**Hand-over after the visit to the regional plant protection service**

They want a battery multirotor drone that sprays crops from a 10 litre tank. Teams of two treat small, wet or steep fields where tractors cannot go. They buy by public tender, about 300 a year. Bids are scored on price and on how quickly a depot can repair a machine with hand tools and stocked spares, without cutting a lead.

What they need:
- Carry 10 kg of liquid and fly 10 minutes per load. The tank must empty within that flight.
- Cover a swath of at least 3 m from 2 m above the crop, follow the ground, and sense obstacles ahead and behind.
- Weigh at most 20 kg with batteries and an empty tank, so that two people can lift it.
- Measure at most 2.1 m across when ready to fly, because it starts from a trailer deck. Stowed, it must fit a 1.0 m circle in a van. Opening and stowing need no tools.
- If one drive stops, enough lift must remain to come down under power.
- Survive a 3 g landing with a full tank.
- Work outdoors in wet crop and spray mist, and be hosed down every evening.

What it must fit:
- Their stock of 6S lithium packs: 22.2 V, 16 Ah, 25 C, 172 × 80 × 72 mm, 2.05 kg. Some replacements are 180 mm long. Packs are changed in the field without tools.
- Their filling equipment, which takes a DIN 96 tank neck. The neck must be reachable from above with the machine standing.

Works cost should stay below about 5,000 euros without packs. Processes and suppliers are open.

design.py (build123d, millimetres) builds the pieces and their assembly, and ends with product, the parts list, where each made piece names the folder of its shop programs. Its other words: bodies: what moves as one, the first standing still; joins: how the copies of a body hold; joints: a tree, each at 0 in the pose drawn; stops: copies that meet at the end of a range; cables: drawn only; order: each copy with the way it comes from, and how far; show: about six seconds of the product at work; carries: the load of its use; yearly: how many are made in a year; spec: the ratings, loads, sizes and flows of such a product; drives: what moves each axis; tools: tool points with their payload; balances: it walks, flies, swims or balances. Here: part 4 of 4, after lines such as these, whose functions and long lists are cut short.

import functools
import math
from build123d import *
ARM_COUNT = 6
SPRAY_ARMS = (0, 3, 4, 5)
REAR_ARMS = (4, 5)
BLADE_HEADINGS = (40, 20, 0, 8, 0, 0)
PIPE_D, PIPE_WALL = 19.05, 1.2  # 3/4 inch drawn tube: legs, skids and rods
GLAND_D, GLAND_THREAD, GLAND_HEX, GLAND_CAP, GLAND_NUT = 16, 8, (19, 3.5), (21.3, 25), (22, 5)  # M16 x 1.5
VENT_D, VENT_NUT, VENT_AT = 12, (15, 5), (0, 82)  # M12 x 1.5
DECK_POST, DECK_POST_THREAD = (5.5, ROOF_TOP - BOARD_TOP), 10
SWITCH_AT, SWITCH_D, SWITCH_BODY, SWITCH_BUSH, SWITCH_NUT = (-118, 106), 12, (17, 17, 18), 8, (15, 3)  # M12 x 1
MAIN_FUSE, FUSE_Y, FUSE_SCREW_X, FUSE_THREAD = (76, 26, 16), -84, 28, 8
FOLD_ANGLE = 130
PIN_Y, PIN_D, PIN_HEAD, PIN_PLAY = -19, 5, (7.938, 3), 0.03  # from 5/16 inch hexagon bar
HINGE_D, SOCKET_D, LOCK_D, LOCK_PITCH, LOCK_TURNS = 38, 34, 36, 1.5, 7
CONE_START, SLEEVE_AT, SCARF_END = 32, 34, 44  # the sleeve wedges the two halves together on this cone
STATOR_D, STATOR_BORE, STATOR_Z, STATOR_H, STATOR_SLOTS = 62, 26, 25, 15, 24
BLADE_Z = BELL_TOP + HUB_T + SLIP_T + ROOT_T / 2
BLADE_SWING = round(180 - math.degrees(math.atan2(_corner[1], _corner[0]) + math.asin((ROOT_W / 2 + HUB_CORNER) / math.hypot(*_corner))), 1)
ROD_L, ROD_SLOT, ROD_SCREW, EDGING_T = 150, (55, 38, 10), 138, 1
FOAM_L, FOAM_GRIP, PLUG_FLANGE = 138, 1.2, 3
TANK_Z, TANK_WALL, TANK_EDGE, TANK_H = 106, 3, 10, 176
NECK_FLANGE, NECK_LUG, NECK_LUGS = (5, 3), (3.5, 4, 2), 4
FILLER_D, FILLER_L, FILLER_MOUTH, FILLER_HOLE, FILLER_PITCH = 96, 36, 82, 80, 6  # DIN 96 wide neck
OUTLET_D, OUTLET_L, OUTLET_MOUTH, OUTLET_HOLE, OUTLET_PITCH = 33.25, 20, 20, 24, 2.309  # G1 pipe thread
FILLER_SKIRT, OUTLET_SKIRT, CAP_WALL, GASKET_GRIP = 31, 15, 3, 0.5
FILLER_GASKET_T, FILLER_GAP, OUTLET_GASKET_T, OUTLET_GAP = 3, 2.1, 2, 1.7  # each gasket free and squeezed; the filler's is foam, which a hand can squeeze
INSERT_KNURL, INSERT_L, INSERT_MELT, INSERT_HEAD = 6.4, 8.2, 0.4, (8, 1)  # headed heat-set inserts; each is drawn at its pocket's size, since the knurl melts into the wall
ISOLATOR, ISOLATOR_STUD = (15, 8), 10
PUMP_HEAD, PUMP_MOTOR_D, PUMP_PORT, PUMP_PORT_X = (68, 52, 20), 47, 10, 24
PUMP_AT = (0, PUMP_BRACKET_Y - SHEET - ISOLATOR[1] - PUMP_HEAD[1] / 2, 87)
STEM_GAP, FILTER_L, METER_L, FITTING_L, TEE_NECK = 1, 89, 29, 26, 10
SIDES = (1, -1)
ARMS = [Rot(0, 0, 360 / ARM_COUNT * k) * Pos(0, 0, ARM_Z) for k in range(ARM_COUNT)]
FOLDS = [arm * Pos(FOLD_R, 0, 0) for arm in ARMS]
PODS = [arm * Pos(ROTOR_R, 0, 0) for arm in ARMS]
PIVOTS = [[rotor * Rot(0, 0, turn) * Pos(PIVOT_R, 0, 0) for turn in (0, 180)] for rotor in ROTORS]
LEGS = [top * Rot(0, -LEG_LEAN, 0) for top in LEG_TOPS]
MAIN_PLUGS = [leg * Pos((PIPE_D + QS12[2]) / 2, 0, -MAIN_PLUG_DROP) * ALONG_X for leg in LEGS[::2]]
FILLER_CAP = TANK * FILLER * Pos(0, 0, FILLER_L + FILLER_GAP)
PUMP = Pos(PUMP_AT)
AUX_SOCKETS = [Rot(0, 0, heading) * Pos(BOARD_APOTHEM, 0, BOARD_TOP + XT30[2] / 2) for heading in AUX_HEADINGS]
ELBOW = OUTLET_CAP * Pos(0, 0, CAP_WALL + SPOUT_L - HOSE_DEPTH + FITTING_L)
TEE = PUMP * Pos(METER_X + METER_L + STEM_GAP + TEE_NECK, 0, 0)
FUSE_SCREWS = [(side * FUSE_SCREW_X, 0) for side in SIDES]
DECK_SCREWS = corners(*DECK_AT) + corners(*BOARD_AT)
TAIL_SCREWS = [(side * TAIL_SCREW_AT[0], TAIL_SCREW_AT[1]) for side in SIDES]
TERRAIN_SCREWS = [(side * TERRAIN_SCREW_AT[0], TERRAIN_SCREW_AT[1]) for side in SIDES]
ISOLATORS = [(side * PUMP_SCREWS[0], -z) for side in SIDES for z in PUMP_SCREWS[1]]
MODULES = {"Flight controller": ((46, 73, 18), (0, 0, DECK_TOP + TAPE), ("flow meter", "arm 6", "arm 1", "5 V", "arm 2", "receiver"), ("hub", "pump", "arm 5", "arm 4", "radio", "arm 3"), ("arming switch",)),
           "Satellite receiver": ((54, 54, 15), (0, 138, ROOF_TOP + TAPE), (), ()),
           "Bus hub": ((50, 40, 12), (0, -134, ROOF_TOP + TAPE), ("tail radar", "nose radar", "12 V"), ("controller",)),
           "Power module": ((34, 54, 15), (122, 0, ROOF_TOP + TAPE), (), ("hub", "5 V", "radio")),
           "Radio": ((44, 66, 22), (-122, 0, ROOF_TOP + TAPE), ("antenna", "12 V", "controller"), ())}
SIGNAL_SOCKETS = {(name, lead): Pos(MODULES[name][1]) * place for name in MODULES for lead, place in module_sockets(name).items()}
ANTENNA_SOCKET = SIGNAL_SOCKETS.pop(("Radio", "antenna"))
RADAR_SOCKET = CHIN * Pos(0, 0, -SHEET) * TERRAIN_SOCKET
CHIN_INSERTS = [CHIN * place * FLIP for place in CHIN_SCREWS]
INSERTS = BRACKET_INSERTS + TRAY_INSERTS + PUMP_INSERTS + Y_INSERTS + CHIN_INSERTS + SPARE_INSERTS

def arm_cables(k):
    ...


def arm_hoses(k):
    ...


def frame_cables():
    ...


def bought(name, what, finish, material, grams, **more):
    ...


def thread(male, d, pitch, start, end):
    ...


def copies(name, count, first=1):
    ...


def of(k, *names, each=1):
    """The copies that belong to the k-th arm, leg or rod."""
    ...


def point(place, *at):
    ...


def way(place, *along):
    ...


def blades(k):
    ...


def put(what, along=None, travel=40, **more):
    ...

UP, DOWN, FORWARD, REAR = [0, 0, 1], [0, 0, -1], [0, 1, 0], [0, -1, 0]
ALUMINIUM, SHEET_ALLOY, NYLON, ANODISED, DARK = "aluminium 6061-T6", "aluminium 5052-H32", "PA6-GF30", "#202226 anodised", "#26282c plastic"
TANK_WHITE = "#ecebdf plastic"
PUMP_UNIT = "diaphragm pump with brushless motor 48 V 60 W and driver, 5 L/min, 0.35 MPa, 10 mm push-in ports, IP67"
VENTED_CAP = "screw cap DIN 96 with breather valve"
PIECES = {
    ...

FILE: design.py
    **bought("Deck post", "hexagon spacer M3 x 30, female-female", "aluminium", ALUMINIUM, 1.8,
             threads=[thread(False, 3, 0.5, (0, 0, 0), (0, 0, DECK_POST_THREAD)), thread(False, 3, 0.5, (0, 0, DECK_POST[1]), (0, 0, DECK_POST[1] - DECK_POST_THREAD))]),
    **bought("Vent plug", "membrane vent plug M12 x 1.5 with seal, IP67", "black plastic", "PA6", 2, threads=[thread(True, VENT_D, 1.5, (0, 0, 0), (0, 0, -GLAND_THREAD))]),
    **bought("Gland nut", "lock nut M16 x 1.5 for cable glands", "black plastic", "PA6", 1.3, threads=[thread(False, GLAND_D, 1.5, (0, 0, 0), (0, 0, GLAND_NUT[1]))]),
    **bought("Vent nut", "lock nut M12 x 1.5 for cable glands", "black plastic", "PA6", 0.6, threads=[thread(False, VENT_D, 1.5, (0, 0, 0), (0, 0, VENT_NUT[1]))]),
    **bought("Arming switch", "sealed toggle switch M12 x 1, on-off, with panel seal, IP67", "black plastic", "PA6", 12, threads=[thread(True, SWITCH_D, 1, (0, 0, 0), (0, 0, -SWITCH_BUSH))]),
    **bought("Switch nut", "hexagon nut M12 x 1 for toggle switches", "stainless steel", "stainless steel 304", 1.9, threads=[thread(False, SWITCH_D, 1, (0, 0, 0), (0, 0, SWITCH_NUT[1]))]),
    **bought("Nozzle body", "nozzle body with diaphragm drip valve 0.07 MPa, 6 mm push-in port and brass M3 insert", "#33353d plastic", "PP", 26, threads=[thread(False, 3, 0.5, (0, 1.3 - PIPE_D / 2, ROD_L - ROD_SCREW), (0, 7 - PIPE_D / 2, ROD_L - ROD_SCREW))]),
    **bought("Slot grommet", "self-adhesive grommet edging for 1.2 mm sheet, 90 long", "black rubber", "rubber EPDM", 0.4),
    **bought("Nozzle cap", "quarter-turn nozzle cap with gasket and screen", "#1f9a68 plastic", "acetal (POM)", 8), **bought("Fan tip", "flat fan spray tip 110-015", "#1f9a68 plastic", "acetal (POM)", 2),
    **bought("Hose reducer", "push-in reducer 10 to 6 mm", DARK, "PBT-GF30", 8), **bought("Outlet elbow", "push-in elbow 10 mm", DARK, "PBT-GF30", 10),
    **bought("Hose tee", "push-in run tee 10 mm with stem", "#4d6394 plastic", "PBT-GF30", 16), **bought("Y fitting", "push-in Y fitting 10 mm with fixing hole", DARK, "PBT-GF30", 22),
    **bought("Cable tie", "cable tie 4.8 x 200", "black plastic", "PA6", 1), **bought("Socket tie", "cable tie 4.8 x 200", "white plastic", "PA6", 1),
    **bought("Skid plug", "ribbed tube end plug 19 mm", "black rubber", "TPE", 2),
    **bought("Tank insert", f"headed heat-set insert M4, knurl {INSERT_KNURL} x {INSERT_L}, head {INSERT_HEAD[0]} x {INSERT_HEAD[1]}", "blackened steel", "stainless steel 304", 1.3, threads=[thread(False, 4, 0.7, (0, 0, 0), (0, 0, -INSERT_L))]),
    **{name: {"bought": "large washer ISO 7093 M4", "finish": "stainless steel", "material": "stainless steel 304", "grams": 0.8} for name in ("Hanger washer", "Tray washer", "Chin washer")},
    **bought("Filler neck", "spin-weld tank neck DIN 96", TANK_WHITE, "HDPE", 72, threads=[thread(True, FILLER_D, FILLER_PITCH, (0, 0, FILLER_L), (0, 0, NECK_FLANGE[1] + NECK_LUG[2]))]),
    **bought("Outlet neck", "spin-weld tank neck G1", TANK_WHITE, "HDPE", 13, threads=[thread(True, OUTLET_D, OUTLET_PITCH, (0, 0, OUTLET_L), (0, 0, NECK_FLANGE[1] + NECK_LUG[2]))]),
    **bought("Filler cap", VENTED_CAP, "black plastic", "PP", 55, threads=[thread(False, FILLER_D, FILLER_PITCH, (0, 0, -FILLER_SKIRT), (0, 0, -FILLER_GASKET_T))]),
    **bought("Outlet cap", "screw cap G1 with 10 mm spout", "black plastic", "PP", 10, threads=[thread(False, OUTLET_D, OUTLET_PITCH, (0, 0, -OUTLET_SKIRT), (0, 0, -OUTLET_GASKET_T))]),
    **bought("Breather", VENTED_CAP, "black plastic", "PP", 3), **bought("Strainer", "flanged tank strainer 20 mm, 50 mesh", "stainless steel", "stainless steel 316", 5),
    **bought("Pump", PUMP_UNIT, "#2d2e33 plastic", NYLON, 318, threads=[thread(False, 4, 0.7, (x, PUMP_HEAD[1] / 2, TANK_Z - PUMP_AT[2] + z), (x, PUMP_HEAD[1] / 2 - ISOLATOR_STUD - 2, TANK_Z - PUMP_AT[2] + z)) for x, z in ISOLATORS]),
    **bought("Pump rotor", PUMP_UNIT, "steel", "steel C45", 70),
    **bought("Pump isolator", "rubber bobbin mount 15 x 8 with two M4 x 10 studs", "black rubber", "rubber NR", 5,
             threads=[thread(True, 4, 0.7, (0, 0, 0), (0, 0, -ISOLATOR_STUD)), thread(True, 4, 0.7, (0, 0, ISOLATOR[1]), (0, 0, ISOLATOR[1] + ISOLATOR_STUD))]),
    **bought("Suction filter", "in-line suction filter with 10 mm stem and push-in port, 80 mesh", "#4a4c52 plastic", "PP", 28), **bought("Flow meter", "turbine flow meter 0.3 to 6 L/min, 5 V, with 10 mm stem and push-in port", "#3a4150 plastic", "acetal (POM)", 22),
    **bought("Battery", "lithium polymer battery 6S 22.2 V 16 Ah 25 C with protection, thermistor and 6 AWG leads", "#23242c plastic", "PVC", 2050),
    **bought("Battery strap", "hook-and-loop battery strap 25 mm", "black fabric", "fabric", 14), **bought("Strap buckle", "strap buckle 25 mm", "#a9b0b3 plastic", "acetal (POM)", 4),
    **bought("Main fuse", "slow bolt-down fuse 200 A 58 V, about 25 s at 350 A, in a sealed holder with two M3 inserts", "black plastic", NYLON, 50, threads=[thread(False, 3, 0.5, (*at, 0), (*at, -FUSE_THREAD)) for at in FUSE_SCREWS]),
    **bought("Cell monitor", "cell voltage alarm 6S", "#b4babd plastic", "ABS", 8),
    **bought("Battery socket", "QS12-S anti-spark connector 250 A, 400 A peak, shrouded pins", "#e6e2d6 plastic", "PA6", 38), **bought("Battery plug", "QS12-S anti-spark connector 250 A, 400 A peak, sleeves", "#e6e2d6 plastic", "PA6", 34),
    **bought("Arm socket", "XT60PW board socket 60 A", "#f0b90b plastic", "PA6", 4), **bought("Arm plug", "XT60 plug 60 A", "#f0b90b plastic", "PA6", 3.5),
    **bought("Auxiliary socket", "XT30PW board socket 15 A", "#f0b90b plastic", "PA6", 1.5), **bought("Auxiliary plug", "XT30 plug 15 A", "#f0b90b plastic", "PA6", 1),
    **bought("Signal plug", "keyed latching plug, 6 poles, 3 A", "white plastic", "PA6", 0.3), **bought("Antenna plug", "snap-on coaxial plug SMB", "brass", "brass C360", 2),
    **bought("Radar plug", "sealed snap-in plug 8 mm, 4 poles, 3 A, IP67", "black plastic", "PA6", 2),
    **bought("Foam tape", "double-sided foam tape 30 x 36 x 2", "grey rubber", "foam", 0.5),
    **bought("Flight controller", "flight controller module 5 V with triple IMU and barometer, 13 sockets", "#3d4652 paint", ALUMINIUM, 87),
    **bought("Satellite receiver", "GNSS receiver module with compass 5 V", DARK, "ABS", 45), **bought("Bus hub", "CAN hub module 12 V", DARK, "ABS", 40),
    **bought("Power module", "power module, 6 to 14 cells in, 5 V 3 A and 12 V 2 A out, fused", DARK, "ABS", 42), **bought("Radio", "2.4 GHz radio module 12 V 5 W with fan", DARK, "ABS", 74),
    **bought("Obstacle radar", "24 GHz obstacle radar module 12 V, CAN, IP67", "#5b6175 plastic", "PC", 85),
    **bought("Radio antenna", "potted 2.4 GHz antenna module, IP67", "black plastic", "PC", 35, threads=[thread(False, 3, 0.5, (*at, 0), (*at, -7)) for at in TAIL_SCREWS]),
    **bought("Terrain radar", "24 GHz terrain radar module 12 V, CAN, IP67", "black plastic", "PC", 60, threads=[thread(False, 3, 0.5, (*at, 0), (*at, -7)) for at in TERRAIN_SCREWS]),
}

bodies = {"frame": ["Lower plate-1"], "pump rotor": ["Pump rotor-1"], "filler cap": ["Filler cap-1", "Filler gasket-1", "Breather-1"]}
joints, stops, drives, joins, order = [], [], [], [], []

# Every screw in a metal thread but the canopy's gets medium thread lock, and every bolt a nut with a nylon insert. Bolts through tubes work as shear pins and are only snugged.
# The order lists only the solid pieces, and no leads
order += [put("Lower plate-1"), put(copies("Cable gland", 2) + ["Vent plug-1"], DOWN, 12), put(copies("Gland nut", 2) + ["Vent nut-1"], UP, 10),
          put("Arming switch-1", UP, 30), put("Switch nut-1", DOWN, 30),
          put(copies("Arm seat", 6) + copies("Standoff", 8), UP), put(copies("Lower seat screw", 24) + copies("Standoff screw", 8), DOWN, 15),
          put("Main fuse-1", DOWN, 20), put(copies("Fuse screw", 2), UP, 15),
          {"group": "board", "steps": [put("Distribution board-1"), put(copies("Arm socket", 6) + copies("Auxiliary socket", 2), UP, 10)]},
          put(copies("Board spacer", 4), UP), put("@board", UP, 50), put(copies("Board screw", 4), DOWN, 25), put(copies("Deck post", 4), UP, 12),
          put(copies("Main lead end", 2), DOWN, 45), put(copies("Main lead spring", 2), UP, 5), put(copies("Main lead screw", 2), UP, 15)]
for i, (end, outward) in enumerate((("tail", REAR), ("nose", FORWARD))):
    order += [{"group": end, "steps": [put(f"Radar bracket-{i + 1}"), put(of(i, "Radar nut", each=4), [-v for v in outward], 5)]}, put(f"@{end}", DOWN, 80),
              put(f"Obstacle radar-{i + 1}", outward, 20), put(of(i, "Radar screw", each=4), outward, 25)]
    joins += [[copy, f"Radar bracket-{i + 1}", "press"] for copy in of(i, "Radar nut", each=4)]
order += [put("Radio antenna-1", DOWN, 20), put(copies("Tail screw", 2) + copies("Nose screw", 2), UP, 15), put(copies("Nose nut", 2), DOWN, 10)]

for k in range(ARM_COUNT):
    n, out, back, beside = k + 1, way(ARMS[k], 1, 0, 0), way(ARMS[k], -1, 0, 0), way(ARMS[k], 0, -1, 0)
    arm, rotor, lock = f"arm {n}", f"rotor {n}", f"lock {n}"
    (tube, hinge, outer, outer_tube_, sleeve_, carrier_, stator_, ring_, bell_, shaft_, hub_) = of(k, "Inner tube", "Inner hinge", "Outer hinge", "Outer tube", "Lock sleeve", "Stator carrier", "Motor stator", "Magnet ring",
                                                                                                   "Rotor bell", "Motor shaft", "Propeller hub")
    shells, washers, bungs, guides, outer_rings, inner_rings = (of(k, name, each=2) for name in ("Pod shell", "Friction washer", "Loom bung", "Loom guide", "Bearing outer ring", "Bearing inner ring"))
    dowel_, stop, lock_ring_, controller_, phase_plug_, lamp_plug_ = of(k, "Hinge dowel", "Stop dowel", "Lock ring", "Speed controller", "Phase plug", "Lamp plug")
    bushes = of(k, "Phase lead grommet", each=3)
    bodies[arm] = [outer, outer_tube_, carrier_, stator_, stop, lock_ring_, bungs[1], guides[1], controller_, phase_plug_, lamp_plug_, *washers, *shells, *outer_rings, *bushes, *of(k, "Pod screw", each=4),
                   *of(k, "Clamp screw", "Clamp nut", "Controller screw", each=2), *of(k, "Lamp lens", "Lamp board", "Cooling plate", "Heat pad", "Preload washer")]
    bodies[lock] = [sleeve_]
    bodies[rotor] = [ring_, bell_, shaft_, hub_, *inner_rings, *of(k, "End washer", "End screw, thread lock", "Bearing spacer", "Hub plate"), *of(k, "Hub screw, thread lock", each=4),
                     *of(k, "Blade screw, thread lock", "Blade bush", "Slip washer", "Thrust washer", "Blade spring", each=2)]
    spin = -1 if k % 2 else 1
    stowed = {lock: 360 * LOCK_TURNS, rotor: spin * (90 + 60 * k - BLADE_HEADINGS[k]), f"blade {n}a": 90, f"blade {n}b": -90, f"rotor {(k - 1) % 6 + 1}": -spin * (60 * (k - 1) - BLADE_HEADINGS[k - 1])}
    # The sleeve locks the straight arm. A folded one stays by friction: the pin's nut is set to 1.5 kN, which gives 2.3 N m, or 8 N at the pod.
    joints += [{"name": f"fold {n}", "type": "hinge", "on": "frame", "moves": arm, "at": point(FOLDS[k], 0, PIN_Y, 0), "axis": DOWN, "range": [0, FOLD_ANGLE], "after": stowed, "holds_by": [washers[0], hinge]},
               {"name": lock, "type": "screw", "on": arm, "moves": lock, "at": point(FOLDS[k], SLEEVE_AT, 0, 0), "axis": out, "pitch": LOCK_PITCH, "range": [0, 360 * LOCK_TURNS], "holds_by": [lock_ring_, sleeve_]},
               {"name": rotor, "type": "hinge", "on": arm, "moves": rotor, "at": point(PODS[k], 0, 0, STATOR_Z), "axis": [0, 0, spin]}]
    stops += [{"joint": f"fold {n}", "at": at, "between": [outer, hinge]} for at in (0, FOLD_ANGLE)]
    stops += [{"joint": lock, "at": 0, "between": [sleeve_, outer]}, {"joint": lock, "at": 360 * LOCK_TURNS, "between": [sleeve_, stop]}]
    drives.append({"joint": rotor, "by": [stator_, ring_], "rated": 1.6, "peak": 3.5, "speed": 5600 * 6})
    for letter, blade, pivot, washer in zip("ab", blades(k), PIVOTS[k], of(k, "Thrust washer", each=2)):
        name = f"blade {n}{letter}"
        bodies[name] = [blade]
        joints.append({"name": name, "type": "hinge", "on": rotor, "moves": name, "at": point(pivot, 0, 0, BLADE_Z), "axis": UP, "range": [-BLADE_SWING, BLADE_SWING], "holds_by": [washer, blade]})
        stops += [{"joint": name, "at": side * BLADE_SWING, "between": [blade, hub_]} for side in SIDES]
    joins += [[f"Lamp lens-{n}", f"Lamp board-{n}", "glue"], [tube, f"Arm seat-{n}", "clamp"], [f"Root seal-{n}", tube, "press"], [tube, hinge, "glue"], [outer_tube_, outer, "glue"],
              [stator_, carrier_, "glue"], [ring_, bell_, "glue"], [shaft_, bell_, "press"], [outer_rings[0], carrier_, "press"], [dowel_, hinge, "press"], [stop, outer, "press"],
              [bungs[0], tube, "press"], [bungs[1], outer_tube_, "press"], [guides[0], hinge, "glue"], [guides[1], outer, "glue"],
              *[[copy, outer, "glue"] for copy in washers], [phase_plug_, controller_, "press"], [lamp_plug_, controller_, "press"],
              *[[copy, carrier_, "press"] for copy in bushes], [f"Arm socket-{n}", "Distribution board-1", "solder"], [f"Arm plug-{n}", f"Arm socket-{n}", "press"]]
    # Each bell is balanced to G2.5 with its shaft and magnets in, by putty inside its rim. The stator's leads go bare through their grommets, and then get their plug.
    # Hinge and tube are bonded in a jig that holds the pin's bore parallel to the tube's far hole; the dowel goes in before the epoxy sets, and does not clock the tube.
    # The controller's loom is drawn through the outer tube and the inner one, its plug passing beside the dowels and over the guides' shoes. Only then does each bung go round the loom
    # and into its tube, the inner one by a slotted drift, and the whole arm goes into its seat plug first. A hook draws the bungs out again.
    order += [{"group": f"bell {n}", "steps": [put(bell_), put(shaft_, UP), put(ring_, DOWN, 45)]},
              {"group": f"motor {n}", "steps": [put(carrier_), put(bushes, DOWN, 8), put([outer_rings[0], inner_rings[0]], DOWN, 10), put(of(k, "Bearing spacer", "Preload washer"), UP, 25),
                                                put([outer_rings[1], inner_rings[1]], UP, 10), put(stator_, UP, 25), put(f"@bell {n}", UP), put(f"End washer-{n}", DOWN, 10), put(f"End screw, thread lock-{n}", DOWN, 15)]},
              {"group": f"lamp {n}", "steps": [put(f"Lamp board-{n}"), put(f"Lamp lens-{n}", out, 10)]},
              {"group": f"outer arm {n}", "steps": [put(outer), put(washers[0], UP, 5), put(washers[1], DOWN, 5), put(lock_ring_, out, 50), put(sleeve_, out, 60), put(outer_tube_, out), put(stop, UP, 45),
                                                    put(guides[1], way(ARMS[k], 0, 1, 0), 30), put(controller_, out), put(bungs[1], path=[way(ARMS[k], 10, 0, 0), [0, 0, 35]]), put(shells[1], DOWN, 25),
                                                    put(f"Heat pad-{n}", DOWN, 10), put(f"Cooling plate-{n}", DOWN, 10),
                                                    put(of(k, "Controller screw", each=2), DOWN, 15), put(f"@lamp {n}", UP, 30), put(lamp_plug_, UP, 10), put(shells[0], UP, 25),
                                                    put(of(k, "Clamp screw", each=2), UP, 25), put(of(k, "Clamp nut", each=2), DOWN, 20), put(phase_plug_, UP, 25), put(f"@motor {n}", UP, 20),
                                                    put(of(k, "Pod screw", each=4), DOWN, 45)]},
              {"group": f"whole arm {n}", "steps": [put(tube), put(f"Root seal-{n}", back, 75), put(hinge, out), put(dowel_, UP, 45), put(guides[0], out, 62), put(f"@outer arm {n}", out, 60),
                                                    put(f"Hinge pin-{n}", UP, 45), put(f"Pin spring-{n}", DOWN, 12), put(f"Pin nut-{n}", DOWN, 12), put(bungs[0], back, 70)]},
              put(f"@whole arm {n}", out, 65), put(f"Arm plug-{n}", out, 10)]
    if k in SPRAY_ARMS:
        r = SPRAY_ARMS.index(k)
        mount_, rod_, bolt, nut_, body, screw, cap, tip, reducer_, edging_ = of(r, "Rod mount", "Drop rod", "Rod bolt", "Rod nut", "Nozzle body", "Nozzle screw", "Nozzle cap", "Fan tip", "Hose reducer", "Slot grommet")
        ties = of(r, "Cable tie", each=2)
        bodies[arm] += [mount_, rod_, bolt, nut_, body, screw, cap, tip, reducer_, edging_, *ties, *of(r, "Mount screw", each=4)]
        joins += [[cap, body, "press"]]  # a quarter-turn bayonet
        joins += [[edging_, rod_, "glue"], [ties[0], outer_tube_, "tie"], [ties[1], outer_tube_, "tie"], [ties[1], reducer_, "tie"]]
        order += [put(mount_, DOWN, 10), put(of(r, "Mount screw", each=4), DOWN, 35), put(rod_, DOWN, 30), put(bolt, out, 35), put(nut_, back, 10), put(body, DOWN, 30), put(screw, beside, 10),
                  put(edging_, back, 10), put(tip, DOWN, 10), put(cap, DOWN, 35), put(reducer_, DOWN, 15), put(ties, in_place="tied")]

# Each rotor's axis is set upright with a level before its seat's pinch screws are tightened.
order += [put(copies("Seat cross screw", 6), UP, 45), put(copies("Leg pillar", 4), UP), put("Upper plate-1", UP, 70), put(copies("Upper seat screw", 12) + copies("Pinch screw", 12) + copies("Canopy post", 4), UP, 35),
          put(copies("Leg socket", 4), DOWN), put(copies("Socket screw", 16), UP, 55), put(copies("Flank gasket", 4) + copies("Nose gasket", 2), UP, 10),
          put("Avionics deck-1", UP), put(copies("Deck screw", len(DECK_SCREWS)), UP, 15), put(copies("Foam tape", 5), UP), put([f"{name}-1" for name in MODULES], UP),
          put(copies("Cable tie", 2, 9), in_place="tied")]
joins += [[f"Cable tie-{9 + i}", f"Inner tube-{k + 1}", "tie"] for i, k in enumerate(REAR_ARMS)]
joins += [[copy, "Lower plate-1", "snap"] for copy in copies("Grommet", 2)] + [[copy, "Lower plate-1", "glue"] for copy in copies("Flank gasket", 4) + copies("Nose gasket", 2)]
for i, name in enumerate(MODULES):
    joins += [[f"{name}-1", f"Foam tape-{i + 1}", "glue"], [f"Foam tape-{i + 1}", "Avionics deck-1" if name == "Flight controller" else "Upper plate-1", "glue"]]

for k, place in enumerate(LEGS):
    down = way(place, 0, 0, -1)
    joins += [[f"Leg-{k + 1}", f"Tank bracket-{k + 1}", "clamp"], *[[half, f"Leg-{k + 1}", "clamp"] for half in of(k, "Tee half", each=2)],
              [f"Skid sleeve-{k + 1}", f"Skid-{k // 2 + 1}", "press"], [f"Skid plug-{k + 1}", f"Skid-{k // 2 + 1}", "press"]]
    order += [put(f"Leg-{k + 1}", down), put(f"Leg bolt-{k + 1}", way(place, 0, 1, 0), 35), put(f"Leg nut-{k + 1}", way(place, 0, -1, 0), 10)]

# The inserts are set into the tank's pockets with a hot tip, their heads flush with the wall or up to 0.1 proud. Their screws are tightened to 1 N m: the 1250 N clamp tray and brackets
# onto the heads, metal on metal, and do not pull at the knurls. Each insert holds about 500 N in HDPE, and the most loaded carries 90 N.
tank_steps = [put("Tank-1"), put("Filler neck-1", UP, 10), put("Outlet neck-1", DOWN, 10), *[put(f"Tank insert-{i + 1}", way(place, 0, 0, 1), 12) for i, place in enumerate(INSERTS)],
              put("@chin", DOWN, 30), *[put(copies(name, 2), way(CHIN_INSERTS[0], 0, 0, 1), 12) for name in ("Chin washer", "Chin screw")],
              put("Strainer-1", DOWN, 40), put("Outlet gasket-1", DOWN, 10), put("Outlet cap-1", DOWN, 20), put("Outlet elbow-1", DOWN, 22),
              put("@pump", DOWN, 80), put(copies("Hanger washer", 4), DOWN, 5), put(copies("Hanger screw", 4), DOWN, 12),
              put("Battery tray-1", UP, 50), put(copies("Tray washer", 4), UP, 5), put(copies("Tray screw", 4) + copies("Battery pad", 3), UP, 12),
              *[put(f"{name}-{i + 1}", [side, 0, 0], 30) for i, side in enumerate(SIDES) for name in ("Y fitting", "Y fitting screw")]]
order += [{"group": "pump", "steps": [put(["Pump-1", "Pump rotor-1"]), put(copies("Pump isolator", 4), FORWARD, 15), put("Pump bracket-1", FORWARD, 15), put(copies("Isolator nut", 4), FORWARD, 15),
                                      put("Suction filter-1", [-1, 0, 0], 22), put("Flow meter-1", [1, 0, 0], 22), put("Hose tee-1", [1, 0, 0], 22)]},
          {"group": "chin", "steps": [put("Chin bracket-1"), put("Terrain radar-1", DOWN, 10), put(copies("Terrain screw", 2), UP, 12)]},
          {"group": "tank", "steps": tank_steps}, put("@tank", DOWN, 300)]
for k, place in enumerate(LEGS):
    order += [put(f"Tank bracket-{k + 1}", way(place, 0, 0, -1), 280), put(of(k, "Bracket screw", each=2), way(place, 1, 0, 0), 15), put(f"Bracket pinch screw-{k + 1}", way(place, 0, -1, 0), 15)]
# The leads of pump, flow meter, obstacle radars and antenna go up through the floor's two holes plug first; the split grommets go round them last, and come out first when a unit or the tank is changed.
order += [put(copies("Grommet", 2), DOWN, 10), put(copies("Skid", 2), DOWN, 20)]
plugs = [(f"Auxiliary plug-{i + 1}", f"Auxiliary socket-{i + 1}", place) for i, place in enumerate(AUX_SOCKETS)]
plugs += [(f"Signal plug-{i + 1}", f"{name}-1", place) for i, ((name, _), place) in enumerate(SIGNAL_SOCKETS.items())]
for plug_, unit, place in plugs + [("Antenna plug-1", "Radio-1", ANTENNA_SOCKET), ("Radar plug-1", "Terrain radar-1", RADAR_SOCKET)]:
    order.append(put(plug_, way(place, 1, 0, 0), 8))
    joins.append([plug_, unit, "press"])
for k, place in enumerate(LEGS):
    outward, inward, end = way(place, 1, 0, 0), way(place, -1, 0, 0), [0, SIDES[k % 2], 0]
    order += [put(f"Tee half-{2 * k + 1}", outward, 20), put(f"Tee half-{2 * k + 2}", inward, 20), put(of(k, "Tee screw", each=2), outward, 20), put(of(k, "Tee nut", each=2), inward, 15),
              put(f"Skid sleeve-{k + 1}", end, FOAM_L + 5), put(f"Skid plug-{k + 1}", end, 15)]

# The blades of a rotor are paired on a moment scale and trimmed at the tips to within 8 g mm, which leaves 3 N at full speed; a pair is changed together.
order += [{"group": "filler cap", "steps": [put(["Filler cap-1", "Breather-1"]), put("Filler gasket-1", DOWN, 35)]}, put("@filler cap", UP, 35),
          put("Canopy-1", UP, 100), put(copies("Canopy washer", 4), UP, 5), put(copies("Canopy screw", 4), UP, 12), put(copies("Propeller hub", 6), UP, 10), put(copies("Blade bush", 12), UP, 15), put(copies("Slip washer", 12), UP, 15),
          put(copies("Anticlockwise blade", 6) + copies("Clockwise blade", 6), UP, 20), put(copies("Thrust washer", 12), UP, 10), put(copies("Blade spring", 12), UP, 10), put(copies("Hub plate", 6), UP, 10),
          put(copies("Hub screw, thread lock", 24) + copies("Blade screw, thread lock", 12), UP, 30),
          *[put(f"Battery-{i + 1}", path=[[0, 0, 5], [0, -230, 0]]) for i in range(2)], put("Battery strap-1", in_place="threaded"), put(["Strap buckle-1", "Cell monitor-1"], REAR, 15)]
for i, place in enumerate(MAIN_PLUGS):
    order += [put(f"Battery socket-{i + 1}", way(place, 0, 0, 1), 15), put(f"Socket tie-{i + 1}", in_place="tied"), put(f"Battery plug-{i + 1}", way(place, 1, 0, 0), 16)]
    joins += [[f"Socket tie-{i + 1}", f"Leg-{2 * i + 1}", "tie"], [f"Socket tie-{i + 1}", f"Battery socket-{i + 1}", "tie"], [f"Battery plug-{i + 1}", f"Battery socket-{i + 1}", "press"],
              [f"Auxiliary socket-{i + 1}", "Distribution board-1", "solder"], ["Battery strap-1", f"Battery-{i + 1}", "tie"]]
joins += [["Tank-1", neck, "weld"] for neck in ("Filler neck-1", "Outlet neck-1")] + [["Tank-1", copy, "press"] for copy in copies("Tank insert", len(INSERTS))]
joins += [[copy, "Battery tray-1", "glue"] for copy in copies("Battery pad", 3)]
joins += [["Filler gasket-1", "Filler cap-1", "press"], ["Strap buckle-1", "Battery strap-1", "sew"]]
joins += [["Outlet elbow-1", "Outlet cap-1", "press"], ["Suction filter-1", "Pump-1", "press"], ["Flow meter-1", "Pump-1", "press"], ["Hose tee-1", "Flow meter-1", "press"]]
joins += [["Cell monitor-1", "Battery-2", "glue"]]  # a self-adhesive hook-and-loop patch
joints += [{"name": "pump", "type": "hinge", "on": "frame", "moves": "pump rotor", "at": list(PUMP_AT), "axis": UP},
           {"name": "filler cap", "type": "screw", "on": "frame", "moves": "filler cap", "at": point(FILLER_CAP, 0, 0, 0), "axis": UP, "pitch": FILLER_PITCH, "range": [0, 360 * (FILLER_SKIRT - 1) / FILLER_PITCH], "comes_out": True}]
drives.append({"joint": "pump", "by": ["Pump-1", "Pump rotor-1"], "rated": 0.15, "peak": 0.3, "speed": 3000 * 6})

FOLD_JOINTS = [joint for joint in joints if joint["name"].startswith("fold")]
STOWED = {name: value for k, joint in enumerate(FOLD_JOINTS) for name, value in joint["after"].items() if name.split()[1][0] == str(k + 1)}
RUNNING = [f"rotor {k + 1}" for k in range(ARM_COUNT)] + ["pump"]

product = {
    "name": "Crop spraying drone, six rotors, 10 litres",
    "yearly": 300,
    "pieces": PIECES,
    "bodies": bodies,
    "joins": joins,
    "joints": joints,
    "stops": stops,
    "drives": drives,
    "tools": [{"on": "Tank-1", "at": [0, 0, TANK_Z + TANK_H / 2], "payload_kg": 10}],
    "balances": True,
    # 44.4 V, 85 A in hover with a full tank and 350 A at full thrust, for 10 s at most: two 16 Ah 25 C packs (400 A) in series, with a slow 200 A fuse in the link, through 6 AWG leads
    #   and the 250 A anti-spark connectors (the only hard isolation; the stop command is on the remote) to the distribution board. The packs' boards guard the charge, and only warn in flight.
    #   At 350 A the leads go from 60 to 103 C in 10 s; the fuse opens after about 25 s, before they reach their 200 C.
    #   Six XT60 sockets without fuses, so that no climb can stop a rotor, 14 A in hover and 58 A at full thrust (117 N, 2.6 kW): a 12 AWG pair in each arm's loom to the 80 A speed controller,
    #   which limits the current; three 14 AWG leads from its phase plug to the stator, 30 A rated and 66 A at the peak (from 60 to 124 C in 10 s). No brakes or encoders.
    #   XT30 socket with a 5 A fuse: the pump, 2.5 A at the start, with its own driver. XT30 socket with a 5 A fuse: the power module's fixed lead.
    # 5 V, 3 A from the power module to the flight controller. Each of that one's thirteen sockets takes one lead: this supply, the arming switch, the satellite receiver (5 V), the flow meter (5 V, and an input that counts
    #   its pulses), the pump's speed pulse, the radio's data, the bus hub (CAN), and a signal lead through each loom to its speed controller.
    # 12 V, 2 A from the power module's other two sockets: the radio with its fan, and the bus hub, whose four sockets take this supply, the flight controller, the tail radar and the nose radar.
    #   A lead from the nose radar plugs into the terrain radar. The antenna's coaxial lead plugs into the radio.
    # 12 V, 0.1 A from each speed controller: its lamp board.
    "cables": [lead for k in range(ARM_COUNT) for lead in arm_cables(k)] + frame_cables() + [hose for k in SPRAY_ARMS for hose in arm_hoses(k)],
    "order": order,
    "show": [{"move": {name: 1440 for name in RUNNING}, "seconds": 3, "steady": True},
             {"move": {name: value + 1440 * name.startswith("rotor") for name, value in STOWED.items() if not name.startswith("blade")}, "seconds": 0.8},
             {"move": {name: value for name, value in STOWED.items() if name.startswith("blade")}, "seconds": 0.8},
             {"move": {joint["name"]: FOLD_ANGLE for joint in FOLD_JOINTS}, "seconds": 1.6}],
    "carries": [{"on": ["Tank-1"], "newtons": 100}],
    "spec": {"grams": 15500, "volts": 44.4, "watts": 3600, "run_hours": 0.17, "use": "outdoor, wet", "rpm": 5600,
             # The full thrust of a drive of this size, and tank, liquid and packs in a landing at 3 g.
             "loads": [{"on": "Stator carrier-1", "newtons": 117, "way": UP}, {"on": "Tank-1", "newtons": 470, "way": DOWN}],
             "flows": [{"of": "water", "bar": 0.03, "in": point(FILLER_CAP, 0, 0, CAP_WALL + 8), "out": point(ELBOW, 2 - FITTING_L, 0, 0), "bore": 3},
                       {"of": "water", "bar": 3.5, "in": point(PUMP, PUMP_PORT_X - 4, 0, 0), "out": point(TEE, FITTING_L - 2, 0, 0), "bore": 6}]},
}
